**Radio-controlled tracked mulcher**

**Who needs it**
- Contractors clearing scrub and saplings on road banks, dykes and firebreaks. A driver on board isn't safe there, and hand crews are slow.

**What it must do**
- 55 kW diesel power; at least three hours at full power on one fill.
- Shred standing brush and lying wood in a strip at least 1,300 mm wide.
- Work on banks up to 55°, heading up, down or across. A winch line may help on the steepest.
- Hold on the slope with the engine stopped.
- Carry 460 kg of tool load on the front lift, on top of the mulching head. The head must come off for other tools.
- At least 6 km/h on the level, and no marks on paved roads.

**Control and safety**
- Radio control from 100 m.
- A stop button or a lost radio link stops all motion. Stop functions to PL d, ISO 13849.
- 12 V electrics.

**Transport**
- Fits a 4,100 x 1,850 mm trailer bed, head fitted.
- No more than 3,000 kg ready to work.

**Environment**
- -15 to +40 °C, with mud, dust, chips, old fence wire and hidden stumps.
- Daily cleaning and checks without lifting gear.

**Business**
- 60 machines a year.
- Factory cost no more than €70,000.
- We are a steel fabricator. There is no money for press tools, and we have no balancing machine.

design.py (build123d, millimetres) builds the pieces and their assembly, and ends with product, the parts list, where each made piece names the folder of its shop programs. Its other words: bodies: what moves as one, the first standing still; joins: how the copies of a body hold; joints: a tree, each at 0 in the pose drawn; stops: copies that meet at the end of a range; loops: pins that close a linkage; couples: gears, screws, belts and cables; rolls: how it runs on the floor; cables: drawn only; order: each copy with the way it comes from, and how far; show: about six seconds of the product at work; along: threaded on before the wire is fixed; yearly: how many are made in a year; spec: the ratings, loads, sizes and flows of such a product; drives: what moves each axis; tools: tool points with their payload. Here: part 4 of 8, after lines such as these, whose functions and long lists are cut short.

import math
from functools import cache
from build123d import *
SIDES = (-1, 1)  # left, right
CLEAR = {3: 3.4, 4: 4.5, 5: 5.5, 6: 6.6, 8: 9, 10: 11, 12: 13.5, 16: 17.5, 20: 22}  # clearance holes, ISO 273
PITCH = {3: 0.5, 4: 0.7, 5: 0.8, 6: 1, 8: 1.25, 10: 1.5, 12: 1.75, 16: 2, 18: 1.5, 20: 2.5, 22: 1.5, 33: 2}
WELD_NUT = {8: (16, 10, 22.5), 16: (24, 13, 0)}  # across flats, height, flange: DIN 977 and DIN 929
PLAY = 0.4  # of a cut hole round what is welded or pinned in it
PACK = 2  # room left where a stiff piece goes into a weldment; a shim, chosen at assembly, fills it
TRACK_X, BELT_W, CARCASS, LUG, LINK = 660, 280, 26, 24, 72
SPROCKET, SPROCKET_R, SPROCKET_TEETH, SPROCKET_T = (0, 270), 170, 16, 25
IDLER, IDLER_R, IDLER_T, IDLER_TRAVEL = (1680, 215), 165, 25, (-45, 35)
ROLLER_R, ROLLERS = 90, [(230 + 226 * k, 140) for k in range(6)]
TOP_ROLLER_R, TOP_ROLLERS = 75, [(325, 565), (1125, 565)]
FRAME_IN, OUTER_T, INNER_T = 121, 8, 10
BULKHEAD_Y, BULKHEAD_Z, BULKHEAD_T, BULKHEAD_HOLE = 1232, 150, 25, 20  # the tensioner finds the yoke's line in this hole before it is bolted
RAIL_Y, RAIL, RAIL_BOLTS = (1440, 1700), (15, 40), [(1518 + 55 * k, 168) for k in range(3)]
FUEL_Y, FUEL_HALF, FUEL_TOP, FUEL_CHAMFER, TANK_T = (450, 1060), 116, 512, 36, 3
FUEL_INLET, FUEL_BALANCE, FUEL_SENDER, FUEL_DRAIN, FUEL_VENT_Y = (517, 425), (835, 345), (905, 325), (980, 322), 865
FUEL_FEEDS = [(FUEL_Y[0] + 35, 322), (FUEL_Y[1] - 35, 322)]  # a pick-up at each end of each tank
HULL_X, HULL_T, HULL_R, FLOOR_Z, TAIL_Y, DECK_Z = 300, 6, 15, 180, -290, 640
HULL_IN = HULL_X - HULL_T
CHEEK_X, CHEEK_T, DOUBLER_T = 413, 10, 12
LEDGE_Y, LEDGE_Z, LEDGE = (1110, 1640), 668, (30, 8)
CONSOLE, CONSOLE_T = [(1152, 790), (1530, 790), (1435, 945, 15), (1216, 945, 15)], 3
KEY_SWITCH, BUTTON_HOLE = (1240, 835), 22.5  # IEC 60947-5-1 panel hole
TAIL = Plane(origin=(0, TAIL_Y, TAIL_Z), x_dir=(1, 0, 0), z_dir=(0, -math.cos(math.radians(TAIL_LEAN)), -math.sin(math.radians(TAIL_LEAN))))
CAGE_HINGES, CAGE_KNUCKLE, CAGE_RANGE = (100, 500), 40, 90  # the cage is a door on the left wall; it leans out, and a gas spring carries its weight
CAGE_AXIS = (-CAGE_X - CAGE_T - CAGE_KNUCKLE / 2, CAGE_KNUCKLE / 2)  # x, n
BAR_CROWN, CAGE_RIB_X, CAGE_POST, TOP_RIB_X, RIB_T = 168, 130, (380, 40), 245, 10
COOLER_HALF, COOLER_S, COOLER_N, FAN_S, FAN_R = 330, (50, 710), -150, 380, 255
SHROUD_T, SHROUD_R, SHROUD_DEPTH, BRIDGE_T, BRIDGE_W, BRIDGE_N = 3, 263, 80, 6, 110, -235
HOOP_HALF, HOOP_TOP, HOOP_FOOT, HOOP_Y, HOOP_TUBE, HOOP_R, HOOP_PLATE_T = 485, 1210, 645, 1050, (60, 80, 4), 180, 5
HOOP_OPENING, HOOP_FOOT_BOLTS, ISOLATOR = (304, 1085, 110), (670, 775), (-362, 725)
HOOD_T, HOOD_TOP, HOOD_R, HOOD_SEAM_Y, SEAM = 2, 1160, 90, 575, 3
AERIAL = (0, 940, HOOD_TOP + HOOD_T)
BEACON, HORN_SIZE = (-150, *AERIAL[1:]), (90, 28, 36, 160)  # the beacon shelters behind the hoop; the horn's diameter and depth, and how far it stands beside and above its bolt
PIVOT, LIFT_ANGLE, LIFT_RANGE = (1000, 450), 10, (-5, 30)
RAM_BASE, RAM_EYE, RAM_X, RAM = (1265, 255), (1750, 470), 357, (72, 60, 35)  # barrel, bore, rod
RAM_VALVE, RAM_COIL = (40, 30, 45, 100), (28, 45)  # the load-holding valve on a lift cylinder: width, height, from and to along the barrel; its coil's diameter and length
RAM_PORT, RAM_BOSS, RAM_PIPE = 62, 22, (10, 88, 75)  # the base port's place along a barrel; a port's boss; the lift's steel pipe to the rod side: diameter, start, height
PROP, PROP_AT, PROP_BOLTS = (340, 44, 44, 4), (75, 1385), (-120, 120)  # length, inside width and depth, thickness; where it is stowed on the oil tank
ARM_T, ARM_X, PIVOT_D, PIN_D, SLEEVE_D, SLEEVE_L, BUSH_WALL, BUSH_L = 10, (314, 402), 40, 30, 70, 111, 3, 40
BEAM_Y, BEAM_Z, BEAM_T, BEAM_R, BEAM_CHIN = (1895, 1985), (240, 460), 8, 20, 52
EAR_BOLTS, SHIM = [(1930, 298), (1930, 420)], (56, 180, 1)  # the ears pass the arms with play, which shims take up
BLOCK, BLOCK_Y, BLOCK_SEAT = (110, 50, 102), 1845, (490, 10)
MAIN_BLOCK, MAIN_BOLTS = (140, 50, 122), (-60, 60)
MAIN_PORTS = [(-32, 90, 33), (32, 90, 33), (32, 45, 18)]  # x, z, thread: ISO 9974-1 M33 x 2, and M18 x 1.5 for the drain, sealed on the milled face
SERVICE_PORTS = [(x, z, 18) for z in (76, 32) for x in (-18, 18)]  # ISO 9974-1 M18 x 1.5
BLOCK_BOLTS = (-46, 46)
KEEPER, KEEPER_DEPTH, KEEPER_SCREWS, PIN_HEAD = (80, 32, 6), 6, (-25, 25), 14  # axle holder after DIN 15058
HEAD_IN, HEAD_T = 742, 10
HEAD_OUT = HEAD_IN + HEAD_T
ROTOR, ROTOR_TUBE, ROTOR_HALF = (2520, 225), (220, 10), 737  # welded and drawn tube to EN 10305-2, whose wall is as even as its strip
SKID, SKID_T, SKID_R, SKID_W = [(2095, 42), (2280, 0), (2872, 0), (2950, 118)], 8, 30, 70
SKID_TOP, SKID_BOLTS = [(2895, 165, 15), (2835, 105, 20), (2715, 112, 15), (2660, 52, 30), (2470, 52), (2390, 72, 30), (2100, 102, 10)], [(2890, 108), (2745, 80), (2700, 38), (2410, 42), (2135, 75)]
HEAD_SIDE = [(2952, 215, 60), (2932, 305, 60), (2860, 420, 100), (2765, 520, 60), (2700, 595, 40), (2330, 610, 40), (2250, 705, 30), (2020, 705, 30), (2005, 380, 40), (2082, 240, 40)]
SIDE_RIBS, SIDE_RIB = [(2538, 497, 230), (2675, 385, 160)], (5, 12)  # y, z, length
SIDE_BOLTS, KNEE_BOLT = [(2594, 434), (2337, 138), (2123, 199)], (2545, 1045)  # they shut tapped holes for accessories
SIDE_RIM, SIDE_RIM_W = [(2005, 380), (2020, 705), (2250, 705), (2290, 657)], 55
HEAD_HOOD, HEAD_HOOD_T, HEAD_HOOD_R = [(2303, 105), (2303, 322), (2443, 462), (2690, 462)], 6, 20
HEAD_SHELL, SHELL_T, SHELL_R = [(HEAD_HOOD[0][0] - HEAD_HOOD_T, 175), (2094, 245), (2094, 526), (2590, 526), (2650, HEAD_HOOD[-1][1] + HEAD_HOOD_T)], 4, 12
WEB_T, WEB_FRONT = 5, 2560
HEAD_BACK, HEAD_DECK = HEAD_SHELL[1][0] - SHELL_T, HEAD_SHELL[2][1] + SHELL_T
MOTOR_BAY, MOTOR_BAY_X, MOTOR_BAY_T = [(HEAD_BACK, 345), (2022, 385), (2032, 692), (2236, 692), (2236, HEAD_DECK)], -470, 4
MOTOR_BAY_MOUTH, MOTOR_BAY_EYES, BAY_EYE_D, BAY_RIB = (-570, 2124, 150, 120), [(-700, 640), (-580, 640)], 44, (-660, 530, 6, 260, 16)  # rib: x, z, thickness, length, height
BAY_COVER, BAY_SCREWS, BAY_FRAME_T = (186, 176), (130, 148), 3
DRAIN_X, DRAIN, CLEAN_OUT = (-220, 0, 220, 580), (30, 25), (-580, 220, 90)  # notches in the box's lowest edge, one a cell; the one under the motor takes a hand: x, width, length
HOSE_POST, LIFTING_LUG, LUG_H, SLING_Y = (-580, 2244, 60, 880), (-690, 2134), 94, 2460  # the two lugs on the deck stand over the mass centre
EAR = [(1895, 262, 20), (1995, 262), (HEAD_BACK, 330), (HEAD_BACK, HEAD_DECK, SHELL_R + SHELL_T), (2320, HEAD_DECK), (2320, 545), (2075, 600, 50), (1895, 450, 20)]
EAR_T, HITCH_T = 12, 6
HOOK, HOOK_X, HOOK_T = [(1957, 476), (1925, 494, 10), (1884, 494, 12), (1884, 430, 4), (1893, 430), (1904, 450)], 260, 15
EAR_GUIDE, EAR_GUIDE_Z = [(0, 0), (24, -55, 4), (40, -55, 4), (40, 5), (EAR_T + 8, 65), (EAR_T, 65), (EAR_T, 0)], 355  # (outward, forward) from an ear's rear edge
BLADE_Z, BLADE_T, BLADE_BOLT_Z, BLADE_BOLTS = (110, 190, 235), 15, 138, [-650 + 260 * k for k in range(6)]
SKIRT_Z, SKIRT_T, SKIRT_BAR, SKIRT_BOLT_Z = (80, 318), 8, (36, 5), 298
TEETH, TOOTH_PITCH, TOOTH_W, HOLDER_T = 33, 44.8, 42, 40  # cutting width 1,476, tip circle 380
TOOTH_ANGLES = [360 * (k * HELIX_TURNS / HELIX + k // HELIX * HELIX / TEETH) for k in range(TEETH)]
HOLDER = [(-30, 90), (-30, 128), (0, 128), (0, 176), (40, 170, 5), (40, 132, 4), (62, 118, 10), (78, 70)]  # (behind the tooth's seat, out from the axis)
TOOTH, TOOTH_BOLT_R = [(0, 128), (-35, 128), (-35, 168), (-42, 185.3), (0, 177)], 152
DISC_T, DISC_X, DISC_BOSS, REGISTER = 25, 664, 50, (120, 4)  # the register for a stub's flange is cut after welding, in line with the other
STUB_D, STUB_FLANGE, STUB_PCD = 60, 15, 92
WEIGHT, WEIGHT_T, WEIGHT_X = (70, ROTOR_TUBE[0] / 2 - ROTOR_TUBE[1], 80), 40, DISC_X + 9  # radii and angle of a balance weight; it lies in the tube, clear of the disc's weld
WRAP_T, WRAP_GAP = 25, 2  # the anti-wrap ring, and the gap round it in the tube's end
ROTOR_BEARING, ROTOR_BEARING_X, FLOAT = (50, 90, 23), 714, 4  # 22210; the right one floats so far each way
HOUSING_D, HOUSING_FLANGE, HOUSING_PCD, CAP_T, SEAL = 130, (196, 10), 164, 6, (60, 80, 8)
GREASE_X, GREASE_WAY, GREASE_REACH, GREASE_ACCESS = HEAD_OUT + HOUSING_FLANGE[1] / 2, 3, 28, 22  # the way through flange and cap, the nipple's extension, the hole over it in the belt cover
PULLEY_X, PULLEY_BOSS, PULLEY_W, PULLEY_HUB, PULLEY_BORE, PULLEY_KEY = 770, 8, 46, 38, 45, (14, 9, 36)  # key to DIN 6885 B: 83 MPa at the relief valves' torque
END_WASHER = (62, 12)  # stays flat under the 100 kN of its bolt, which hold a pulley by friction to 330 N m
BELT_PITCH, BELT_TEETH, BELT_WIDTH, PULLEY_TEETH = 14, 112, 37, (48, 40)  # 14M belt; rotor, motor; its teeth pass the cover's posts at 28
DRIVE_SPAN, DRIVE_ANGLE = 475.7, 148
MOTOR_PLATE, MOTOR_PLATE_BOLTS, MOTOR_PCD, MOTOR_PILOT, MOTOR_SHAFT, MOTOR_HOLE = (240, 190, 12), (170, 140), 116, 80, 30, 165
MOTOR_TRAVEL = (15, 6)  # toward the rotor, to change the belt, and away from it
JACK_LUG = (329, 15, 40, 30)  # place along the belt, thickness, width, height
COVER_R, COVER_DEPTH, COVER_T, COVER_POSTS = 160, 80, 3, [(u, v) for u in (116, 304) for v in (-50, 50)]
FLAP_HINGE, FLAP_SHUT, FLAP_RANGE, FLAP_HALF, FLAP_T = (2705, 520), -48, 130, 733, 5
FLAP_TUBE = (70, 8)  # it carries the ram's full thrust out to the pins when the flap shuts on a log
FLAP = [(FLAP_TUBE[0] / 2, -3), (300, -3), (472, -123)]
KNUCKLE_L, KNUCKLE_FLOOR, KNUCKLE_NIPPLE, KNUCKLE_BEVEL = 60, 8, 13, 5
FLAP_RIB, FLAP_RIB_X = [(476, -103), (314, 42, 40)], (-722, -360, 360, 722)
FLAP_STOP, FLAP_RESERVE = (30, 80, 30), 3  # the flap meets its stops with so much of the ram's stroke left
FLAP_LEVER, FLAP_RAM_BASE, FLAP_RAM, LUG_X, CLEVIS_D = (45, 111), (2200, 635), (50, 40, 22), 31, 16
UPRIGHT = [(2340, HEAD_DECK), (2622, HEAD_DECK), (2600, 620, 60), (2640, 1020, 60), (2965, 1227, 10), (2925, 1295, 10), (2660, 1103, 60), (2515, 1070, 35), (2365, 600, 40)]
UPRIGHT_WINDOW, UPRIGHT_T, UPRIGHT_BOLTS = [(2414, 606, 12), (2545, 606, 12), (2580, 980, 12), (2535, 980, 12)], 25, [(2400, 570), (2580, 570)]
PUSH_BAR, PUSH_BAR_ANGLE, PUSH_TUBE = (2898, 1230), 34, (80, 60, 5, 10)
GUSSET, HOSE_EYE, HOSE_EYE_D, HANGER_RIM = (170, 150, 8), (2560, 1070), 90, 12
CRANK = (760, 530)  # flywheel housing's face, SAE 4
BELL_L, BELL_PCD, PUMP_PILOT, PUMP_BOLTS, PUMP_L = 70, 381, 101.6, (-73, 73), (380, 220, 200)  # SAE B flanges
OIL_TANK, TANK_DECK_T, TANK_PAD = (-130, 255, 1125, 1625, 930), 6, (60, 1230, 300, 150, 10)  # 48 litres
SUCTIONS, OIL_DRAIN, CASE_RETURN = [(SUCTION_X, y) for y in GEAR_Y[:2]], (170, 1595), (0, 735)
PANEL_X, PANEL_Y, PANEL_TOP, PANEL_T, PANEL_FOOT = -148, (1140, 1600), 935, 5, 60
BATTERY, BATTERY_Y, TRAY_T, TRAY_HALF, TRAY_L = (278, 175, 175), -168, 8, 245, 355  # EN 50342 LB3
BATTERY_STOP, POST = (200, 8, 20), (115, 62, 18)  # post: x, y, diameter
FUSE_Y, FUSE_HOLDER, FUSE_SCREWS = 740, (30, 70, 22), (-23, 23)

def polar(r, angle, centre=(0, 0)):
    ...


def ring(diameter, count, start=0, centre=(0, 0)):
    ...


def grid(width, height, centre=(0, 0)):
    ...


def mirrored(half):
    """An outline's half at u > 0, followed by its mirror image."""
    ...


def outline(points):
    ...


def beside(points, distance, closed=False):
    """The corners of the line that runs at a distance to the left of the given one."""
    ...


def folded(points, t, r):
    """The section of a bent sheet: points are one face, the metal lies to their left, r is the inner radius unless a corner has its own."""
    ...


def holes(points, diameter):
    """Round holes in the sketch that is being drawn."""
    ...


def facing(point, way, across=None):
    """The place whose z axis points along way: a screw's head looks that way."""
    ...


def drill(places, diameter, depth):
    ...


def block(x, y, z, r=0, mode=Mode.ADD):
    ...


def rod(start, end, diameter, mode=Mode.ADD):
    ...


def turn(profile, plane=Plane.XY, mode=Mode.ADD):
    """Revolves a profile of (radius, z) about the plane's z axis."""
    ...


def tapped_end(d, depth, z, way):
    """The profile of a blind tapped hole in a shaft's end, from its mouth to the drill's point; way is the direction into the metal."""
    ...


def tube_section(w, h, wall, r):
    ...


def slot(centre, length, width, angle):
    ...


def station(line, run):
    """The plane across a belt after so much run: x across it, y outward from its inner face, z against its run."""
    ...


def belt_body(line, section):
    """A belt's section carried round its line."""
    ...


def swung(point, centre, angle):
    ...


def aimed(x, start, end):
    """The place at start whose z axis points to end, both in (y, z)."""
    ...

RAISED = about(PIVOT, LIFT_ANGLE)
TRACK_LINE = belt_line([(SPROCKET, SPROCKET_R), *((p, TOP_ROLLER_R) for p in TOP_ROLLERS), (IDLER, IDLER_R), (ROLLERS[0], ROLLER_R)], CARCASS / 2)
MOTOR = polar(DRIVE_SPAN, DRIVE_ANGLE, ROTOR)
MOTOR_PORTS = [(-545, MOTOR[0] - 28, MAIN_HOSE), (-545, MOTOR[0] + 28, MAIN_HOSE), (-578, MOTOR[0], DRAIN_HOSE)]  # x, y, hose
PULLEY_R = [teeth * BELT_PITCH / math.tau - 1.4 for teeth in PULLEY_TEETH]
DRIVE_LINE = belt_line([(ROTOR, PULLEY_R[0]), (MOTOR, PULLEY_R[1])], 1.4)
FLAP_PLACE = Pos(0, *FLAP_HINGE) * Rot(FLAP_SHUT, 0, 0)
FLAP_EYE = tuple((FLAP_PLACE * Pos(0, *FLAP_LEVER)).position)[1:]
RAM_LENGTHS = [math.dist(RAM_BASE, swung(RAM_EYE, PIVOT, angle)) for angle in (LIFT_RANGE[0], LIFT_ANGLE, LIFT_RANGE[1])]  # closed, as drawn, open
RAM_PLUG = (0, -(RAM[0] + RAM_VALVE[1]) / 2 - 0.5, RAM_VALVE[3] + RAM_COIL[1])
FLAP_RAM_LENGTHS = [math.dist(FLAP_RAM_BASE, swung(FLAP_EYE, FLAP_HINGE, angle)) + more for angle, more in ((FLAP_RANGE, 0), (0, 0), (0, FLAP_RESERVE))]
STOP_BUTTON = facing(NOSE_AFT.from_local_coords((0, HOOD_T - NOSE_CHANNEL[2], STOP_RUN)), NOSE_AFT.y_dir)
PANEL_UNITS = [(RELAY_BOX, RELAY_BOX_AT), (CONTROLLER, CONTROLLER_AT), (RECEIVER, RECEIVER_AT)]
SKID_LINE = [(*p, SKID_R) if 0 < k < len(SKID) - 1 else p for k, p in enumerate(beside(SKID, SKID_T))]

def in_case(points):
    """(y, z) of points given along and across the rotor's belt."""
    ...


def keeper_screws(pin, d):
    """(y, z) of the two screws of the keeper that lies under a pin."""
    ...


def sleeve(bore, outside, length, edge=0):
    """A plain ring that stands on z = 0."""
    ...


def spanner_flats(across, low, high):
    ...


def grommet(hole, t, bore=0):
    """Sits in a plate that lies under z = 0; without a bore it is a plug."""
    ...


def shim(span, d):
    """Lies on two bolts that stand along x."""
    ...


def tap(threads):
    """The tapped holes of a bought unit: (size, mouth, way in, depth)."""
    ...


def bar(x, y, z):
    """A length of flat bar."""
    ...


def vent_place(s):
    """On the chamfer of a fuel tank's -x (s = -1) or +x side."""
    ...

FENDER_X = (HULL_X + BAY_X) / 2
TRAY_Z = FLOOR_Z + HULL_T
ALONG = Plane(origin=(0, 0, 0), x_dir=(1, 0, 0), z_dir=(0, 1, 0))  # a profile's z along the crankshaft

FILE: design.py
def bush(pin):
    """Pressed in with 0.08, it closes to 0.07 of play."""
    return sleeve(pin + 0.14, pin + 2 * BUSH_WALL + 0.08, BUSH_L, 0.8)


def make_pivot_bush():
    return bush(PIVOT_D)


def make_flap_bush():
    return bush(PIN_D)


def pin(d, length):
    """A pin whose slot for the keeper starts at z = 0, on its -y side."""
    with BuildPart() as part:
        turn([(0, -length), (d / 2, -length, -2), (d / 2, PIN_HEAD, -1), (0, PIN_HEAD)])
        block((-d, d), (-d, KEEPER_DEPTH - d / 2), (-0.25, KEEPER[2] + 0.25), mode=Mode.SUBTRACT)
    return part.part


PIN_X = HULL_IN - DOUBLER_T


def make_pivot_pin():
    return pin(PIVOT_D, CHEEK_X + CHEEK_T + 3 - PIN_X)


def make_base_pin():
    return pin(PIN_D, CHEEK_X + CHEEK_T + 3 - PIN_X)


def make_rod_pin():
    return pin(PIN_D, ARM_X[1] - ARM_X[0] + ARM_T + 1)


def make_flap_pin():
    return pin(PIN_D, HEAD_T + BUSH_L + 5)


def make_keeper():
    with BuildPart() as part:
        with BuildSketch():
            RectangleRounded(*KEEPER[:2], 3)
            holes([(u, 0) for u in KEEPER_SCREWS], CLEAR[8])
        extrude(amount=KEEPER[2])
    return part.part


def eye(pin_d, width):
    rod((-width / 2, 0, 0), (width / 2, 0, 0), pin_d + 24)


def ram_ports(lengths):
    """Where the ports of the piston side and of the rod side lie along a barrel."""
    return RAM_PORT, 80 + lengths[2] - lengths[0]


def ram_barrel(ram, lengths, pin_d, width):
    """A double-acting cylinder's barrel, along z from its eye; the piston stops on its base and on its gland."""
    outside, bore, rod_d = ram
    gland = 90 + lengths[2] - lengths[0]
    with BuildPart() as part:
        turn([(0, pin_d / 2 + 4), (outside / 2, pin_d / 2 + 4, -8), (outside / 2, gland + 40, -3), (rod_d / 2 + 0.05, gland + 40), (rod_d / 2 + 0.05, gland), (bore / 2, gland), (bore / 2, 50), (0, 50)])
        eye(pin_d, width)
        for z in ram_ports(lengths):
            rod((0, -bore / 2 - 1, z), (0, -outside / 2 - 12, z), RAM_BOSS)
        drill([Rot(0, 90, 0)], pin_d + 0.1, width)
    return part.part


def ram_rod(ram, lengths, pin_d, width):
    """Piston, rod and eye; the origin is the eye."""
    outside, bore, rod_d = ram
    piston = 50 - lengths[0]
    with BuildPart() as part:
        turn([(0, piston), (bore / 2 - 0.05, piston), (bore / 2 - 0.05, piston + 40), (rod_d / 2, piston + 40), (rod_d / 2, 0), (0, 0)])
        eye(pin_d, width)
        drill([Rot(0, 90, 0)], pin_d + 0.1, width)
    return part.part


def make_lift_barrel():
    """A seat valve on the base port holds the head, whatever becomes of the hoses; its coil opens it only to lower or to float.
    Both hoses end on the valve's block, where the barrel moves least; a steel pipe between two banjos feeds the rod side."""
    (width, height, start, end), r = RAM_VALVE, RAM[0] / 2
    (pipe, first, above), last = RAM_PIPE, ram_ports(RAM_LENGTHS)[1]
    with BuildPart() as part:
        add(ram_barrel(RAM, RAM_LENGTHS, PIN_D, SLEEVE_L))
        block((-width / 2, width / 2), (-r - height, -RAM[1] / 2 - 1), (start, end))
        rod((0, RAM_PLUG[1], end), RAM_PLUG, RAM_COIL[0])
        for z in (first, last):
            rod((0, -r, z), (0, -above - pipe, z), RAM_BOSS)
        rod((0, -above, first), (0, -above, last), pipe)
    return part.part


def make_lift_prop():
    """For work under the raised head, it is laid over a cylinder's rod, between gland and eye."""
    length, width, depth, t = PROP
    with BuildPart() as part:
        with BuildSketch(Plane.YZ):
            add(folded(mirrored([(width / 2, depth + t), (width / 2, t)]), t, 5))
        extrude(amount=length / 2, both=True)
        drill([Pos(x, 0, 0) for x in PROP_BOLTS], CLEAR[8], t + 1)
    return part.part


def make_lift_rod():
    return ram_rod(RAM, RAM_LENGTHS, PIN_D, RAM[0])  # the eye floats on its pin, so no side load reaches the rod


def make_flap_barrel():
    return ram_barrel(FLAP_RAM, FLAP_RAM_LENGTHS, CLEVIS_D, 2 * LUG_X - RIB_T - 1)


def make_flap_rod():
    return ram_rod(FLAP_RAM, FLAP_RAM_LENGTHS, CLEVIS_D, 2 * LUG_X - RIB_T - 1)


BLOCK_X, MAIN_X = (ARM_X[0] - ARM_T / 2 + size[0] / 2 for size in (BLOCK, MAIN_BLOCK))


def block_seat(size, bolts):
    with BuildPart() as part:
        with BuildSketch():
            Rectangle(size[0], size[1] + 20)
            holes([(u, 0) for u in bolts], 8)
        extrude(amount=BLOCK_SEAT[1])
    return part.part


def make_block_seat():
    return block_seat(BLOCK, BLOCK_BOLTS)


def make_main_seat():
    return block_seat(MAIN_BLOCK, MAIN_BOLTS)


def connection_block(size, ports, bolts):
    with BuildPart() as part:
        Box(*size, align=(Align.CENTER, Align.CENTER, Align.MIN))
        for x, z, d in ports:
            drill([facing((x, 0, z), (0, 1, 0))], d, size[1])
        drill([Pos(u, 0, 0) for u in bolts], CLEAR[8], 2 * size[2])
    return part.part


def make_main_block():
    return connection_block(MAIN_BLOCK, MAIN_PORTS, MAIN_BOLTS)


def make_service_block():
    return connection_block(BLOCK, SERVICE_PORTS, BLOCK_BOLTS)


FITTINGS = {18: (24, 9), 33: (41, 19)}  # across flats, bore
COUPLERS, ADAPTORS = {18: (21, 55), 33: (50, 85)}, {18: (21, 35), 33: (36, 35)}  # diameter and length of the body


def fitting(d, body, length):
    """A hydraulic fitting that screws into a port of thread d; the soft seal under its hexagon bears on the block's face."""
    across, bore = FITTINGS[d]
    with BuildPart() as part:
        add(spanner_flats(across, 0, 12))
        turn([(0, -14), (d / 2, -14, -1), (d / 2, 12), (body / 2, 14), (body / 2, length - 12), (d / 2, length - 10), (d / 2, length), (0, length)])
        Hole(bore / 2)
    return part.part


def make_main_coupler():
    return fitting(33, *COUPLERS[33])


def make_service_coupler():
    return fitting(18, *COUPLERS[18])


def make_main_adaptor():
    return fitting(33, *ADAPTORS[33])


def make_service_adaptor():
    return fitting(18, *ADAPTORS[18])


# Head

HOUSING_BOLTS = ring(HOUSING_PCD, 4, 45, ROTOR)
PLATE_BOLTS = in_case(grid(*MOTOR_PLATE_BOLTS, (DRIVE_SPAN, 0)))


def head_side(driven):
    sole = beside(SKID, SKID_T + 2)
    with BuildPart() as part:
        with BuildSketch(Plane.YZ):
            add(outline([sole[0], *((*p, SKID_R) for p in sole[1:-1]), sole[-1], *HEAD_SIDE]))
            if driven:
                add(slot(in_case([(DRIVE_SPAN / 2, 0)])[0], DRIVE_SPAN + 2 * COVER_R, 2 * COVER_R, DRIVE_ANGLE))
                add(slot(MOTOR, MOTOR_HOLE + 12, MOTOR_HOLE, DRIVE_ANGLE), mode=Mode.SUBTRACT)
                holes(PLATE_BOLTS, 12)
            holes([ROTOR], HOUSING_D + PLAY)
            holes(HOUSING_BOLTS, CLEAR[12])
            holes(SKID_BOLTS + SIDE_BOLTS, 12)
            holes(UPRIGHT_BOLTS, CLEAR[16])
            holes([FLAP_HINGE], PIN_D + PLAY)
            holes(keeper_screws(FLAP_HINGE, PIN_D), 8)
        extrude(amount=HEAD_T / 2, both=True)
    return part.part


def make_head_side_left():
    return head_side(True)


def make_head_side_right():
    return head_side(False)


def make_side_rim():
    """Stiffens the top of the side that has no belt case."""
    with BuildPart() as part:
        with BuildSketch(Plane.YZ):
            add(folded(SIDE_RIM[::-1], SHELL_T, 30 - SHELL_T))
        extrude(amount=SIDE_RIM_W)
    return part.part


def make_upper_side_rib():
    return bar(SIDE_RIB[0], SIDE_RIBS[0][2], SIDE_RIB[1])


def make_lower_side_rib():
    return bar(SIDE_RIB[0], SIDE_RIBS[1][2], SIDE_RIB[1])


def make_head_hood():
    with BuildPart() as part:
        with BuildSketch(Plane.YZ):
            add(folded(HEAD_HOOD, HEAD_HOOD_T, HEAD_HOOD_R))
        extrude(amount=HEAD_IN, both=True)
        drill([facing((x, HEAD_HOOD[0][0], BLADE_BOLT_Z), (0, 1, 0)) for x in BLADE_BOLTS], CLEAR[12], HEAD_HOOD_T + 1)
    return part.part


def make_head_shell():
    with BuildPart() as part:
        with BuildSketch(Plane.YZ):
            add(folded(HEAD_SHELL, SHELL_T, SHELL_R))
        extrude(amount=HEAD_IN, both=True)
        block((-HEAD_IN - 1, MOTOR_BAY_X - 10), (2000, MOTOR_BAY[-1][0] - 8), (MOTOR_BAY[0][1] + 15, 600), mode=Mode.SUBTRACT)
        drill([facing((x, HEAD_BACK, SKIRT_BOLT_Z), (0, 1, 0)) for x in BLADE_BOLTS], CLEAR[8], SHELL_T + 1)
        with BuildSketch(Plane(aimed(0, *HEAD_SHELL[:2]) * Rot(90, 0, 0))):
            for x, width, length in (CLEAN_OUT, *((x, *DRAIN) for x in DRAIN_X)):
                with Locations((x, 0)):
                    RectangleRounded(width, 2 * length, 10)
        extrude(amount=SHELL_T + 1, both=True, mode=Mode.SUBTRACT)
    return part.part


def make_head_web():
    """A bulkhead in the box of shell and hood, in line with a hitch ear or a lug of the flap's ram."""
    foot, knee, corner = HEAD_SHELL[:3]
    hood, r = beside(HEAD_HOOD, HEAD_HOOD_T), HEAD_HOOD_R + HEAD_HOOD_T
    with BuildPart() as part:
        with BuildSketch(Plane.YZ):
            add(outline([foot, (*knee, -SHELL_R), (*corner, -SHELL_R), (WEB_FRONT, corner[1]), (WEB_FRONT, hood[2][1]), (*hood[2], r), (*hood[1], r)]))
        extrude(amount=WEB_T / 2, both=True)
    return part.part


def on_bay_back(x, z):
    """The place on the outside of the motor bay's rear wall."""
    (ya, za), (yb, zb) = MOTOR_BAY[1:3]
    return facing((x, ya + (yb - ya) * (z - za) / (zb - za), z), (0, za - zb, yb - ya), (1, 0, 0)) * Pos(0, 0, MOTOR_BAY_T)


def make_motor_bay():
    x, y, w, depth = MOTOR_BAY_MOUTH
    with BuildPart() as part:
        with BuildSketch(Plane.YZ.offset(-HEAD_IN)):
            add(folded(MOTOR_BAY, MOTOR_BAY_T, 8))
        extrude(amount=MOTOR_BAY_X + HEAD_IN)
        with BuildSketch(Plane.XY.offset(MOTOR_BAY[2][1])):
            with Locations((x, y)):
                RectangleRounded(w, depth, 20)
        extrude(amount=MOTOR_BAY_T, mode=Mode.SUBTRACT)
        drill([Pos(*p, MOTOR_BAY[2][1]) for p in grid(*BAY_SCREWS, (x, y))], 6, MOTOR_BAY_T + 1)
        drill([on_bay_back(*p) for p in MOTOR_BAY_EYES], BAY_EYE_D, 2 * MOTOR_BAY_T)
    return part.part


def make_bay_plug():
    return grommet(BAY_EYE_D, MOTOR_BAY_T)


def make_bay_rib():
    return bar(*BAY_RIB[2:])


def make_bay_cover():
    """Shuts the motor bay's mouth round the three hoses, and gives as the belt is tensioned; the hoses go in by the slits."""
    x, y = MOTOR_BAY_MOUTH[:2]
    with BuildPart() as part:
        with BuildSketch():
            RectangleRounded(*BAY_COVER, 12)
            holes(grid(*BAY_SCREWS), CLEAR[6])
            for u, v, d in MOTOR_PORTS:
                with Locations((u - x, v - y)):
                    Circle(d / 2, mode=Mode.SUBTRACT)
                    Rectangle(BAY_COVER[0], 1, align=(Align.MIN if u > x else Align.MAX, Align.CENTER), mode=Mode.SUBTRACT)
        extrude(amount=SKIRT_T)
    return part.part

def make_bay_frame():
    with BuildPart() as part:
        with BuildSketch():
            RectangleRounded(*BAY_COVER, 12)
            RectangleRounded(*MOTOR_BAY_MOUTH[2:], 20, mode=Mode.SUBTRACT)
            holes(grid(*BAY_SCREWS), CLEAR[6])
        extrude(amount=BAY_FRAME_T)
    return part.part


def make_motor_bay_end():
    with BuildPart() as part:
        with BuildSketch(Plane.YZ):
            add(outline([MOTOR_BAY[0], *((*p, 8.5) for p in MOTOR_BAY[1:-1]), MOTOR_BAY[-1], (HEAD_BACK, HEAD_DECK, SHELL_R + SHELL_T)]))
        extrude(amount=MOTOR_BAY_T / 2, both=True)
    return part.part


def make_hose_post():
    x, y, width, top = HOSE_POST
    with BuildPart() as part:
        with BuildSketch(Plane.XZ):
            add(outline(mirrored([(width / 2, HEAD_DECK), (width / 2, top, 10)])))
            holes([(0, top - 30)], 24)
        extrude(amount=4, both=True)
    return part.part


def make_lifting_lug():
    with BuildPart() as part:
        with BuildSketch(Plane.YZ):
            add(outline(mirrored([(70, 0), (30, LUG_H, 30)])))
            holes([(0, LUG_H - 42)], 36)
        extrude(amount=EAR_T / 2, both=True)
    return part.part


def make_hitch_ear():
    with BuildPart() as part:
        with BuildSketch(Plane.YZ):
            add(outline(EAR))
            holes(EAR_BOLTS, CLEAR[20])
        extrude(amount=EAR_T / 2, both=True)
    return part.part


EAR_X = ARM_X[1] + ARM_T / 2 + SHIM[2]  # the ears' inner faces


def make_hitch_shim():
    with BuildPart() as part:
        with BuildSketch(Plane.YZ):
            with Locations(Vector(EAR_BOLTS[0]) / 2 + Vector(EAR_BOLTS[1]) / 2):
                SlotOverall(SHIM[1], SHIM[0], rotation=90)
            holes(EAR_BOLTS, 20 + PLAY)
        extrude(amount=SHIM[2] / 2, both=True)
    return part.part


def make_hitch_plate():
    """Sits on the lift's cross member."""
    with BuildPart() as part:
        with BuildSketch(Plane.YZ):
            add(folded([(BEAM_Y[0] + 20, BEAM_Z[1]), (BEAM_Y[1], BEAM_Z[1]), (BEAM_Y[1], 285)], HITCH_T, BEAM_R + BEAM_T))
        extrude(amount=EAR_X, both=True)
    return part.part


def make_hitch_hook():
    """Drops behind the cross member's top flange, and holds the head until it is bolted."""
    seat = BEAM_Z[1] + HITCH_T
    with BuildPart() as part:
        with BuildSketch(Plane.YZ):
            add(outline([(HOOK[0][0], seat), *HOOK, (HOOK[-1][0], seat, 3)]))
        extrude(amount=HOOK_T / 2, both=True)
    return part.part


def make_ear_guide():
    """Leads the lift's arm in between the ears from 24 aside."""
    with BuildPart() as part:
        with BuildSketch():
            add(outline(EAR_GUIDE))
        extrude(amount=EAR_T / 2, both=True)
    return part.part


def make_counter_blade():
    low, root, tip = BLADE_Z
    fingers = [p for k in range(12) for x in [660 - 120 * k] for p in ((x + 30, root, 8), (x + 18, tip), (x - 18, tip), (x - 30, root, 8))]
    with BuildPart() as part:
        with BuildSketch(Plane.XZ):
            add(outline([(FLAP_HALF - 8, low), (FLAP_HALF - 8, root), *fingers, (8 - FLAP_HALF, root), (8 - FLAP_HALF, low)]))
            holes([(x, BLADE_BOLT_Z) for x in BLADE_BOLTS], 12)
        extrude(amount=-BLADE_T)
    return part.part


def skirt_strip(low, high, t):
    with BuildPart() as part:
        with BuildSketch(Plane.XZ):
            add(outline(mirrored([(FLAP_HALF - 8, low, 5), (FLAP_HALF - 8, high, 5)])))
            holes([(x, SKIRT_BOLT_Z) for x in BLADE_BOLTS], CLEAR[8])
        extrude(amount=t)
    return part.part


def make_skirt():
    return skirt_strip(*SKIRT_Z, SKIRT_T)


def make_skirt_bar():
    return skirt_strip(SKIRT_BOLT_Z - SKIRT_BAR[0] / 2, SKIRT_BOLT_Z + SKIRT_BAR[0] / 2, SKIRT_BAR[1])


def make_skid_sole():
    with BuildPart() as part:
        with BuildSketch(Plane.YZ):
            add(folded(SKID, SKID_T, SKID_R))
        extrude(amount=SKID_W / 2, both=True)
    return part.part


def make_skid_plate():
    with BuildPart() as part:
        with BuildSketch(Plane.YZ):
            add(outline(SKID_LINE + SKID_TOP))
            holes(SKID_BOLTS, CLEAR[12])
        extrude(amount=SKID_T / 2, both=True)
    return part.part


def make_rotor_tube():
    d, wall = ROTOR_TUBE
    return sleeve(d - 2 * wall, d, 2 * ROTOR_HALF)


STUB_START, STUB_BOLTS, DISC_VENTS = DISC_X - REGISTER[1], ring(STUB_PCD, 6, 15), ring(DISC_BOSS / 2, 2)


def make_rotor_disc():
    """Its outer face is z = 0. Register and tapped holes are cut when the drum has all its welds."""
    with BuildPart() as part:
        with BuildSketch():
            Circle(ROTOR_TUBE[0] / 2 - ROTOR_TUBE[1] - PLAY / 2)
            holes(DISC_VENTS, CLEAR[6])
            holes(STUB_BOLTS, 12)
        extrude(amount=-DISC_T)
        with BuildSketch():
            Circle(REGISTER[0] / 2)
            Circle(DISC_BOSS / 2, mode=Mode.SUBTRACT)
        extrude(amount=-REGISTER[1], mode=Mode.SUBTRACT)
    return part.part


def make_balance_weight():
    """The toothed rotor is balanced in two planes to ISO 21940 G16. Each end of the tube has two weights of 88 kg mm, drawn opposite;
    turned toward each other before they are welded, they take out up to 135 kg mm a plane, as much as a bore 0.7 off centre makes."""
    inner, outer, angle = WEIGHT
    with BuildPart() as part:
        with BuildSketch(Plane.XZ):
            Polygon((inner, 0), (outer, 0), (outer, WEIGHT_T), (inner, WEIGHT_T), align=None)
        revolve(axis=Axis.Z, revolution_arc=angle)
    return part.part


BEARING_END = ROTOR_BEARING_X + ROTOR_BEARING[2]
STUB_STEP, STUB_END = PULLEY_X - 9, PULLEY_X + PULLEY_HUB - 1
STUB_PILOT, JOURNAL = REGISTER[0] - 0.1, ROTOR_BEARING[0] + 0.01  # the bearing's seat is k5
KEY_X, KEY_FLOOR = STUB_END - PULLEY_KEY[2] / 2, PULLEY_BORE / 2 - 5.5


def stub(steps, end):
    """A rotor's stub shaft, bolted on through the side plate's bearing hole; z is measured from the middle of the rotor. The seal's land is hardened; then all its seats are ground."""
    r, face, relief = STUB_PILOT / 2, STUB_START + STUB_FLANGE, DISC_BOSS / 2 + 1
    with BuildPart() as part:
        turn([(0, DISC_X + 1), (relief, DISC_X + 1), (relief, STUB_START), (r, STUB_START, -0.8), (r, face, -1), (STUB_D / 2, face, -2), (STUB_D / 2, ROTOR_BEARING_X, -1),
              (JOURNAL / 2, ROTOR_BEARING_X), *steps, *tapped_end(16, 32, end, -1)])
        drill([Pos(*p, face) for p in STUB_BOLTS], CLEAR[12], STUB_FLANGE + 1)
    return part.part


def make_free_stub():
    return stub([(JOURNAL / 2, BEARING_END - 1, -1)], BEARING_END - 1)


KEY_SEAT = facing((KEY_FLOOR, 0, KEY_X), (1, 0, 0), (0, 0, 1))


def make_drive_stub():
    """The keyway runs out at the end, where the washer keeps the key in."""
    with BuildPart() as part:
        add(stub([(JOURNAL / 2, STUB_STEP, -1), (PULLEY_BORE / 2, STUB_STEP), (PULLEY_BORE / 2, STUB_END, -1)], STUB_END))
        with BuildSketch(Plane(KEY_SEAT)):
            SlotCenterToCenter(PULLEY_KEY[2], PULLEY_KEY[0])
        extrude(amount=PULLEY_KEY[1], mode=Mode.SUBTRACT)
    return part.part


def make_stub_spacer():
    return sleeve(ROTOR_BEARING[0] + 0.1, SEAL[0], PULLEY_X - BEARING_END, 1)


def make_end_washer():
    return sleeve(CLEAR[16], *END_WASHER)


def make_tooth_holder():
    with BuildPart() as part:
        with BuildSketch(Plane.YZ):
            add(outline([(-p[0], *p[1:]) for p in HOLDER]))
            Circle(ROTOR_TUBE[0] / 2, mode=Mode.SUBTRACT)
        extrude(amount=HOLDER_T / 2, both=True)
        drill([facing((0, -20, TOOTH_BOLT_R), (0, 1, 0))], 17, 21)
    return part.part


TOOTH_THREADS = [(16, (0, 0, TOOTH_BOLT_R), (0, 1, 0), 29)]


def make_tooth():
    with BuildPart() as part:
        with BuildSketch(Plane.YZ):
            add(outline([(-u, v) for u, v in TOOTH]))
        extrude(amount=TOOTH_W / 2, both=True)
        tap(TOOTH_THREADS)
    return part.part


HOUSING_END, HOUSING_SHOULDER = HEAD_OUT + HOUSING_FLANGE[1], ROTOR_BEARING_X - FLOAT
SEAL_X, CAP_SEAL_X = HOUSING_SHOULDER - 4 - SEAL[2], HOUSING_END + CAP_T - SEAL[2]
GREASE_PORT, GREASE_THREAD = facing((-HOUSING_FLANGE[0] / 2, 0, GREASE_X), (-1, 0, 0), (0, 0, 1)), 8
GREASE_HOLE = polar(HOUSING_FLANGE[0] / 2 + GREASE_REACH, DRIVE_ANGLE)  # in the belt cover's lid


def make_bearing_housing():
    """Grease goes in at the flange's rim and through the cap, crosses the bearing, and purges the inner seal, whose lip looks toward the drum."""
    seat = ROTOR_BEARING[1] / 2
    with BuildPart() as part:
        turn([(STUB_D / 2 + 0.5, SEAL_X - 8), (HOUSING_D / 2, SEAL_X - 8, -2), (HOUSING_D / 2, HEAD_OUT), (HOUSING_FLANGE[0] / 2, HEAD_OUT), (HOUSING_FLANGE[0] / 2, HOUSING_END, -1),
              (seat, HOUSING_END, -1), (seat, HOUSING_SHOULDER), (SEAL[1] / 2, HOUSING_SHOULDER, -1), (SEAL[1] / 2, SEAL_X), (STUB_D / 2 + 0.5, SEAL_X)])
        drill([Pos(*p, HEAD_OUT) for p in ring(HOUSING_PCD, 4, 45)], CLEAR[12], HOUSING_FLANGE[1] + 1)
        drill([GREASE_PORT], 6 - PITCH[6], HOUSING_FLANGE[0] / 2 - seat + 1)
        drill([GREASE_PORT], 6, GREASE_THREAD)
    return part.part


def make_bearing_nipple():
    """An angled nipple on its extension; its head looks along x."""
    with BuildPart() as part:
        turn([(0, -5.5), (3, -5.5, -0.5), (3, 0), (4, 0), (4, GREASE_REACH), (0, GREASE_REACH)])
        block((-4.5, 4.5), (-4.5, 4.5), (GREASE_REACH - 6, GREASE_REACH + 4.5), 1)
        turn([(0, 4), (2.2, 4), (2.2, 8.5), (3.25, 10), (2, 12), (0, 12)], Plane((0, 0, GREASE_REACH), z_dir=(1, 0, 0)))
    return part.part


def make_wrap_ring():
    """Reaches 20 into the tube's end as a labyrinth against wire and soil. It goes in lying in the drum; the housing centres it, and the housing's bolts draw it to the side plate."""
    with BuildPart() as part:
        with BuildSketch():
            Circle(ROTOR_TUBE[0] / 2 - ROTOR_TUBE[1] - WRAP_GAP)
            Circle(HOUSING_D / 2 + PLAY / 2, mode=Mode.SUBTRACT)
            holes(ring(HOUSING_PCD, 4, 45), 12)
        extrude(amount=-WRAP_T)
    return part.part


def bearing_cap(inside, spigot):
    r, top = ROTOR_BEARING[1] / 2 - 0.1, HOUSING_END + CAP_T
    with BuildPart() as part:
        turn([(SEAL[1] / 2, spigot), (r, spigot, -1), (r, HOUSING_END), (HOUSING_FLANGE[0] / 2, HOUSING_END), (HOUSING_FLANGE[0] / 2, top, -1), *inside])
        drill([Pos(*p, top) for p in ring(HOUSING_PCD, 4, 45)], CLEAR[12], CAP_T + 1)
        drill([facing((*p, GREASE_X - 1), (*p, 0)) for p in ring(2 * r, 4)], GREASE_WAY, 8)  # one of them meets the housing's grease way, however the cap is turned
    return part.part


def make_fixed_cap():
    """Clamps the outer ring on the belt's side, and carries the seal."""
    r = SEAL[1] / 2
    return bearing_cap([(r, HOUSING_END + CAP_T, -0.5), (r, CAP_SEAL_X), (r - 4, CAP_SEAL_X), (r - 4, CAP_SEAL_X - 2), (r, CAP_SEAL_X - 2)], BEARING_END)


def make_floating_cap():
    return bearing_cap([(0, HOUSING_END + CAP_T), (0, HOUSING_END + 2), (SEAL[1] / 2, HOUSING_END + 2)], BEARING_END + FLOAT)


def pulley(teeth, r, bore, key, flanges=()):
    """Its hub begins at z = 0, and its teeth after the boss."""
    hub, rim, end = bore / 2 + 18, r - 18, PULLEY_BOSS + PULLEY_W
    with BuildPart() as part:
        with BuildSketch(Plane.XY.offset(PULLEY_BOSS)):
            Circle(r)
            holes(ring(2 * r - 4, teeth), 9.4)
        extrude(amount=PULLEY_W)
        for z in flanges:
            rod((0, 0, PULLEY_BOSS + z), (0, 0, PULLEY_BOSS + z + 3), 2 * r + 12)
        rod((0, 0, 0), (0, 0, PULLEY_BOSS), 2 * hub)
        turn([(0, 0), (bore / 2, 0), (bore / 2, PULLEY_HUB), (hub, PULLEY_HUB), (hub, PULLEY_BOSS + 20), (rim, PULLEY_BOSS + 20), (rim, end), (0, end)], mode=Mode.SUBTRACT)
        block((0, bore / 2 + 3.8), (-key / 2, key / 2), (0, PULLEY_HUB), mode=Mode.SUBTRACT)
    return part.part


def make_rotor_pulley():
    """Without flanges: the slackened belt slides on and off sideways."""
    return pulley(PULLEY_TEETH[0], PULLEY_R[0], PULLEY_BORE, PULLEY_KEY[0])


def make_motor_pulley():
    return pulley(PULLEY_TEETH[1], PULLEY_R[1], MOTOR_SHAFT, 8, (0, PULLEY_W - 3))


DRIVE_LENGTH = sum(part[0] for part in DRIVE_LINE)


def make_drive_belt():
    tooth = Solid.make_cylinder(4, BELT_WIDTH, Plane((-BELT_WIDTH / 2, -2, 0), z_dir=(1, 0, 0)))
    with BuildPart() as part:
        add(list(belt_body(DRIVE_LINE, outline(mirrored([(BELT_WIDTH / 2, 0), (BELT_WIDTH / 2, 4.5)])))))
        add([station(DRIVE_LINE, (k + 0.3) * DRIVE_LENGTH / BELT_TEETH).location * tooth for k in range(BELT_TEETH)])
    return part.part


MOTOR_THREADS = [(10, (*p, 0), (0, 0, -1), 16) for p in ring(MOTOR_PCD, 4, 45)]
MOTOR_PULLEY_Z = PULLEY_X - HEAD_OUT


def make_head_motor():
    """Axial piston motor with relief and anti-cavitation valves; its ports look along y."""
    with BuildPart() as part:
        turn([(0, -235), (58, -235, 10), (58, -150), (62, -145), (62, -30), (72, -18), (72, 0), (MOTOR_PILOT / 2, 0), (MOTOR_PILOT / 2, 10, -1), (18.05, 10), (18.05, -50), (42, -50), (42, -140), (0, -140)])
        block((-50, 50), (0, 60), (-232, -165), 4)
        tap(MOTOR_THREADS)
    return part.part


def make_head_motor_shaft():
    end = MOTOR_PULLEY_Z + PULLEY_HUB - 1
    with BuildPart() as part:
        turn([(0, -139.9), (41, -139.9), (41, -50.1), (18, -50.1), (18, MOTOR_PULLEY_Z), (MOTOR_SHAFT / 2, MOTOR_PULLEY_Z), (MOTOR_SHAFT / 2, end, -1), (8, end), (8, end - 30), (0, end - 30)])
        block((10, MOTOR_SHAFT / 2 + 3), (-4, 4), (MOTOR_PULLEY_Z + 2, end - 2))
    return part.part


def make_motor_plate():
    with BuildPart() as part:
        with BuildSketch():
            RectangleRounded(*MOTOR_PLATE[:2], 25)
            Circle(MOTOR_PILOT / 2 + PLAY / 2, mode=Mode.SUBTRACT)
            holes(ring(MOTOR_PCD, 4, 45 + MOTOR_CLOCK), CLEAR[10])
            with Locations(*grid(*MOTOR_PLATE_BOLTS, ((MOTOR_TRAVEL[0] - MOTOR_TRAVEL[1]) / 2, 0))):
                SlotCenterToCenter(sum(MOTOR_TRAVEL), CLEAR[12], mode=Mode.SUBTRACT)
        extrude(amount=MOTOR_PLATE[2])
    return part.part


MOTOR_CLOCK = DRIVE_ANGLE - 180  # the ports stay upright while the plate lies along the belt


def make_jack_lug():
    with BuildPart() as part:
        Box(*JACK_LUG[1:], align=(Align.CENTER, Align.CENTER, Align.MIN))
        drill([facing((0, 0, 9), (1, 0, 0))], 8, JACK_LUG[1])
    return part.part


def make_cover_post():
    with BuildPart() as part:
        turn([(0, 0), (10, 0, -1), (10, COVER_DEPTH, -0.5), *tapped_end(10, 22, COVER_DEPTH, -1)])
    return part.part


def make_cover_lid():
    with BuildPart() as part:
        with BuildSketch():
            add(slot((DRIVE_SPAN / 2, 0), DRIVE_SPAN + 2 * COVER_R, 2 * COVER_R, 0))
            holes([(u, -v) for u, v in COVER_POSTS], CLEAR[10])
            holes([GREASE_HOLE], GREASE_ACCESS)
        extrude(amount=COVER_T)
    return part.part


def make_cover_plug():
    return grommet(GREASE_ACCESS, COVER_T)


def make_cover_rim():
    with BuildPart() as part:
        with BuildSketch():
            leg = DRIVE_SPAN / 2 - 0.2
            add(folded([(leg, COVER_R), (-COVER_R, COVER_R), (-COVER_R, -COVER_R), (leg, -COVER_R)], TANK_T, COVER_R - TANK_T))
        extrude(amount=COVER_DEPTH - 0.5)
    return part.part


def make_flap_plate():
    with BuildPart() as part:
        with BuildSketch(Plane.YZ):
            add(folded(FLAP, FLAP_T, HULL_R))
        extrude(amount=FLAP_HALF, both=True)
    return part.part


FLAP_TUBE_HALF = HEAD_IN - 1 - KNUCKLE_L


def make_flap_tube():
    d, wall = FLAP_TUBE
    return sleeve(d - 2 * wall, d, 2 * FLAP_TUBE_HALF)


def make_flap_knuckle():
    """The bush's seat is bored once the flap is welded. The floor sends the grease out through the bush."""
    bore, r = PIN_D / 2 + BUSH_WALL, FLAP_TUBE[0] / 2
    with BuildPart() as part:
        turn([(0, 0), (r, 0, -KNUCKLE_BEVEL), (r, KNUCKLE_L, -1), (bore, KNUCKLE_L, -1), (bore, KNUCKLE_L - BUSH_L), (bore - 1, KNUCKLE_L - BUSH_L), (bore - 1, KNUCKLE_FLOOR), (0, KNUCKLE_FLOOR)])
        rod((PIN_D / 2, 0, KNUCKLE_NIPPLE), (2 * r, 0, KNUCKLE_NIPPLE), 6, Mode.SUBTRACT)
    return part.part


def flap_rib(crest, eyes=()):
    root, knee, tip = beside(FLAP, FLAP_T)
    with BuildPart() as part:
        with BuildSketch(Plane.YZ):
            add(outline([(0, root[1]), (*knee, HULL_R + FLAP_T), tip, *FLAP_RIB, *crest]))
            Circle(FLAP_TUBE[0] / 2, mode=Mode.SUBTRACT)
            if eyes:
                holes(eyes, CLEVIS_D + PLAY)
        extrude(amount=RIB_T / 2, both=True)
    return part.part


def make_flap_rib():
    return flap_rib([(0, FLAP_TUBE[0] / 2 + 15, 5)])


def make_flap_lever():
    u, v = FLAP_LEVER
    return flap_rib([(140, 42, 30), (u + 16, v + 24, 24), (u - 22, v + 24, 22), (0, FLAP_TUBE[0] / 2 + 5)], [FLAP_LEVER])


def make_flap_stop():
    return bar(*FLAP_STOP)


def make_ram_lug():
    with BuildPart() as part:
        with BuildSketch(Plane.YZ):
            add(outline(mirrored([(70, HEAD_DECK), (20, FLAP_RAM_BASE[1] + 26, 24)])))
            holes([(0, FLAP_RAM_BASE[1])], CLEVIS_D + PLAY)
        extrude(amount=RIB_T / 2, both=True)
    return part.part


CLEVIS_GRIP = 2 * LUG_X + RIB_T + 0.3


def make_clevis_pin():
    r = CLEVIS_D / 2
    with BuildPart() as part:
        turn([(0, 5), (12, 5, -1), (12, 0), (r, 0), (r, -CLEVIS_GRIP), (6, -CLEVIS_GRIP), (6, -CLEVIS_GRIP - 1.35), (r, -CLEVIS_GRIP - 1.35), (r, -CLEVIS_GRIP - 6, -1), (0, -CLEVIS_GRIP - 6)])
    return part.part


def make_upright():
    with BuildPart() as part:
        with BuildSketch(Plane.YZ):
            add(outline(UPRIGHT))
            add(outline(UPRIGHT_WINDOW), mode=Mode.SUBTRACT)
            holes(UPRIGHT_BOLTS, 16)
            holes([KNEE_BOLT], 12)
        extrude(amount=UPRIGHT_T / 2, both=True)
    return part.part


def make_upright_shim():
    return shim(math.dist(*UPRIGHT_BOLTS), 16)


PUSH_HALF = HEAD_IN - PACK - UPRIGHT_T
PUSH_PLACE = Pos(0, *PUSH_BAR) * Rot(PUSH_BAR_ANGLE, 0, 0)


def make_push_bar():
    with BuildPart() as part:
        extrude(Plane.YZ * tube_section(*PUSH_TUBE), amount=PUSH_HALF, both=True)
        drill([Pos(0, 0, -PUSH_TUBE[1] / 2) * Pos(100, 0, 0)], 6, PUSH_TUBE[2] + 1)  # vent
    return part.part


def make_gusset():
    along, down, t = GUSSET
    with BuildPart() as part:
        with BuildSketch():
            add(outline([(0, 0, -8), (along, 0), (along, -12), (34, -34, 120), (12, -down), (0, -down)]))
        extrude(amount=t / 2, both=True)
    return part.part


def make_hose_hanger():
    """Holds the hose loop up from the middle of the push bar, which passes through it."""
    width, height, wall, r = PUSH_TUBE
    eye_at = tuple((PUSH_PLACE.inverse() * Pos(0, *HOSE_EYE)).position)[1:]
    with BuildPart() as part:
        with BuildSketch(Plane.YZ):
            RectangleRounded(width + 2 * HANGER_RIM, height + 2 * HANGER_RIM, r + HANGER_RIM)
            add(outline([(-width / 2, -20), (-width / 2, 20), (eye_at[0], eye_at[1] + 15), (eye_at[0], eye_at[1] - 15)]))
            with Locations(eye_at):
                Circle(HOSE_EYE_D / 2 + 16)
            holes([eye_at], HOSE_EYE_D)
            with Locations((0, -PLAY / 2)):
                RectangleRounded(width + PLAY, height + PLAY, r, mode=Mode.SUBTRACT)
        extrude(amount=EAR_T / 2, both=True)
    return part.part


# Where the copies stand. Of each pair, the left one comes first.


def pair(x, y=0, z=0):
    return [Pos(s * x, y, z) for s in SIDES]


def outward(x, points, way=1):
    """Places on both sides at x, for points (y, z); they look outward, or inward if way is -1."""
    return [facing((s * x, *p), (s * way, 0, 0), (0, s * way, 0)) for s in SIDES for p in points]


def raised(places):
    return [RAISED * p for p in places]


def at_tail(places):
    return [TAIL.location * p for p in places]


def on_wheels(wheels, reach):
    """Both ends of each axle, looking away from the belt's middle."""
    return [facing((x + s * reach, *p), (s, 0, 0)) for x, p in wheels for s in SIDES]


def keepers(pins, d):
    return [p * Pos(0, KEEPER_DEPTH - d / 2 - KEEPER[1] / 2, 0) for p in pins]


def left_face(x, point, angle=0):
    """A place that looks to the left at x, its own x axis at an angle in (y, z)."""
    return facing((-x, *point), (-1, 0, 0), (0, *polar(1, angle)))


OVER = Rot(180, 0, 0)
TRACKS = [s * TRACK_X for s in SIDES]
WHEEL_X = TRACK_X - PACK / 2  # the rollers' shims lie on the outer side
FIXED_WHEELS = [(s * WHEEL_X, p) for points in (ROLLERS, TOP_ROLLERS) for s in SIDES for p in points]
WHEEL_SEATS = [(math.copysign(TRACK_X, x), p) for x, p in FIXED_WHEELS]
IDLERS = [(x, IDLER) for x in TRACKS]
SPROCKET_PHASE = TRACK_LINE[0][2] - math.degrees(0.3 * LINK / (SPROCKET_R + CARCASS / 2))
DRIVES = [facing((s * TRACK_X, *SPROCKET), (s, 0, 0), (0, 1, 0)) for s in SIDES]
HUBS = [facing((s * TRACK_X, *SPROCKET), (s, 0, 0), (0, *polar(1, SPROCKET_PHASE))) for s in SIDES]
TENSIONERS = [facing((x, BULKHEAD_Y + BULKHEAD_T, IDLER[1]), (0, 1, 0), (1, 0, 0)) for x in TRACKS]
RAIL_SEATS = [facing((x + s * (FRAME_IN + (OUTER_T if s * x > 0 else INNER_T)), *p), (s, 0, 0)) for x in TRACKS for s in SIDES for p in RAIL_BOLTS]
ENGINE = Pos(0, *CRANK)
SHAFT_LINE = ENGINE * ALONG.location
PUMPS = [SHAFT_LINE * Pos(0, 0, BELL_L + sum(PUMP_L[:k])) for k in range(3)]
FAN_MOTOR = TAIL.location * Pos(0, FAN_S, BRIDGE_N - BRIDGE_T)
UNITS = [facing((PANEL_X, *centre), (-1, 0, 0), (0, -1, 0)) for size, centre in PANEL_UNITS]
SWITCHES = [(STOP_BUTTON, HOOD_T), (facing((-HULL_X, *KEY_SWITCH), (-1, 0, 0)), CONSOLE_T), (facing((ISOLATOR[0], HOOP_Y + HOOP_TUBE[1] / 2 + HOOP_PLATE_T, ISOLATOR[1]), (0, 1, 0)), HOOP_PLATE_T),
            (Pos(*AERIAL), HOOD_T), (Pos(*BEACON), HOOD_T)]
HOOP_FACE = HOOP_TUBE[1] / 2 + HOOP_PLATE_T
PAD_Z = OIL_TANK[4] + TANK_PAD[4]
PROP_SEATS = [Pos(PROP_AT[0] + u, PROP_AT[1], OIL_TANK[4]) for u in PROP_BOLTS]
RAMS = [aimed(s * RAM_X, RAM_BASE, swung(RAM_EYE, PIVOT, LIFT_ANGLE)) for s in SIDES]
BLOCKS = raised(Pos(x, BLOCK_Y, sum(BLOCK_SEAT)) for x in (-BLOCK_X, MAIN_X))
FLAP_RAM_AT = RAISED * aimed(0, FLAP_RAM_BASE, FLAP_EYE)
FLAP_AT = RAISED * FLAP_PLACE
BELT_SIDE = RAISED * left_face(0, ROTOR, DRIVE_LINE[0][2] - math.degrees(0.3 * BELT_PITCH / (PULLEY_R[0] + 1.4)))

MOTOR_PHASE = DRIVE_LINE[2][2] - math.degrees((0.3 * BELT_PITCH - DRIVE_LINE[0][0] - DRIVE_LINE[1][0]) % BELT_PITCH / (PULLEY_R[1] + 1.4))
MOTOR_AT = RAISED * left_face(HEAD_OUT, MOTOR, 180)
MOTOR_SHAFT_AT = RAISED * left_face(HEAD_OUT, MOTOR, MOTOR_PHASE)
ROTOR_ENDS = raised(outward(0, [ROTOR]))
STUBS = [BELT_SIDE, ROTOR_ENDS[1]]
TOOTH_PLACES = raised(Pos((k - (TEETH - 1) / 2) * TOOTH_PITCH, *ROTOR) * Rot(angle, 0, 0) for k, angle in enumerate(TOOTH_ANGLES))
CASE_AT = RAISED * left_face(HEAD_OUT, ROTOR, DRIVE_ANGLE)  # its y axis is the belt case's -v
PINS = {"Pivot pin": outward(PIN_X, [PIVOT], -1), "Base pin": outward(PIN_X, [RAM_BASE], -1), "Rod pin": raised(outward(ARM_X[1] + ARM_T / 2, [RAM_EYE])), "Flap pin": raised(outward(HEAD_OUT, [FLAP_HINGE]))}
KEEPERS = [k for name, places in PINS.items() for k in keepers(places, PIVOT_D if name == "Pivot pin" else PIN_D)]
SLEEVES = [facing((s * (RAM_X - 0.5) - SLEEVE_L / 2, *PIVOT), (1, 0, 0), (0, -1, 0)) for s in SIDES]
KNUCKLES = [FLAP_AT * facing((s * FLAP_TUBE_HALF, 0, 0), (s, 0, 0), (0, -1, 0)) for s in SIDES]
INLETS, BALANCES, FEEDS, SENDERS, DRAINS = (outward(TRACK_X - FUEL_HALF, points, -1) for points in ([FUEL_INLET], [FUEL_BALANCE], FUEL_FEEDS, [FUEL_SENDER], [FUEL_DRAIN]))
VENTS, TANK_DRAIN, ON_NUT = [Pos(s * TRACK_X, 0, 0) * vent_place(-s) for s in SIDES], Pos(*OIL_DRAIN, LEDGE_Z) * OVER, Pos(0, 0, WELD_NUT[16][1])
POSTS = [(s * POST[0], BATTERY_Y + POST[1], TRAY_Z + TRAY_T + BATTERY[2] - 5) for s in SIDES]
FEED_FUSE = Pos(-FENDER_X, FUSE_Y, DECK_Z)
JACK = CASE_AT * facing((JACK_LUG[0] - JACK_LUG[1] / 2, 0, 9), (-1, 0, 0), (0, 1, 0))
CLEVISES = raised(facing((LUG_X + RIB_T / 2, *p), (1, 0, 0)) for p in (FLAP_RAM_BASE, FLAP_EYE))
CLEVISES += at_tail(facing((CAGE_AXIS[0], s + LUG_X + RIB_T / 2, CAGE_AXIS[1]), (0, 1, 0), (1, 0, 0)) for s in CAGE_HINGES)
FLAP_LIP = Vector(FLAP[2]) - Vector(FLAP[1])
FLAP_SEAT = FLAP_AT * Pos(0, *tuple(Vector(FLAP[1]) + FLAP_LIP / 2)[:2]) * Rot(math.degrees(math.atan2(FLAP_LIP.Y, FLAP_LIP.X)), 0, 0)
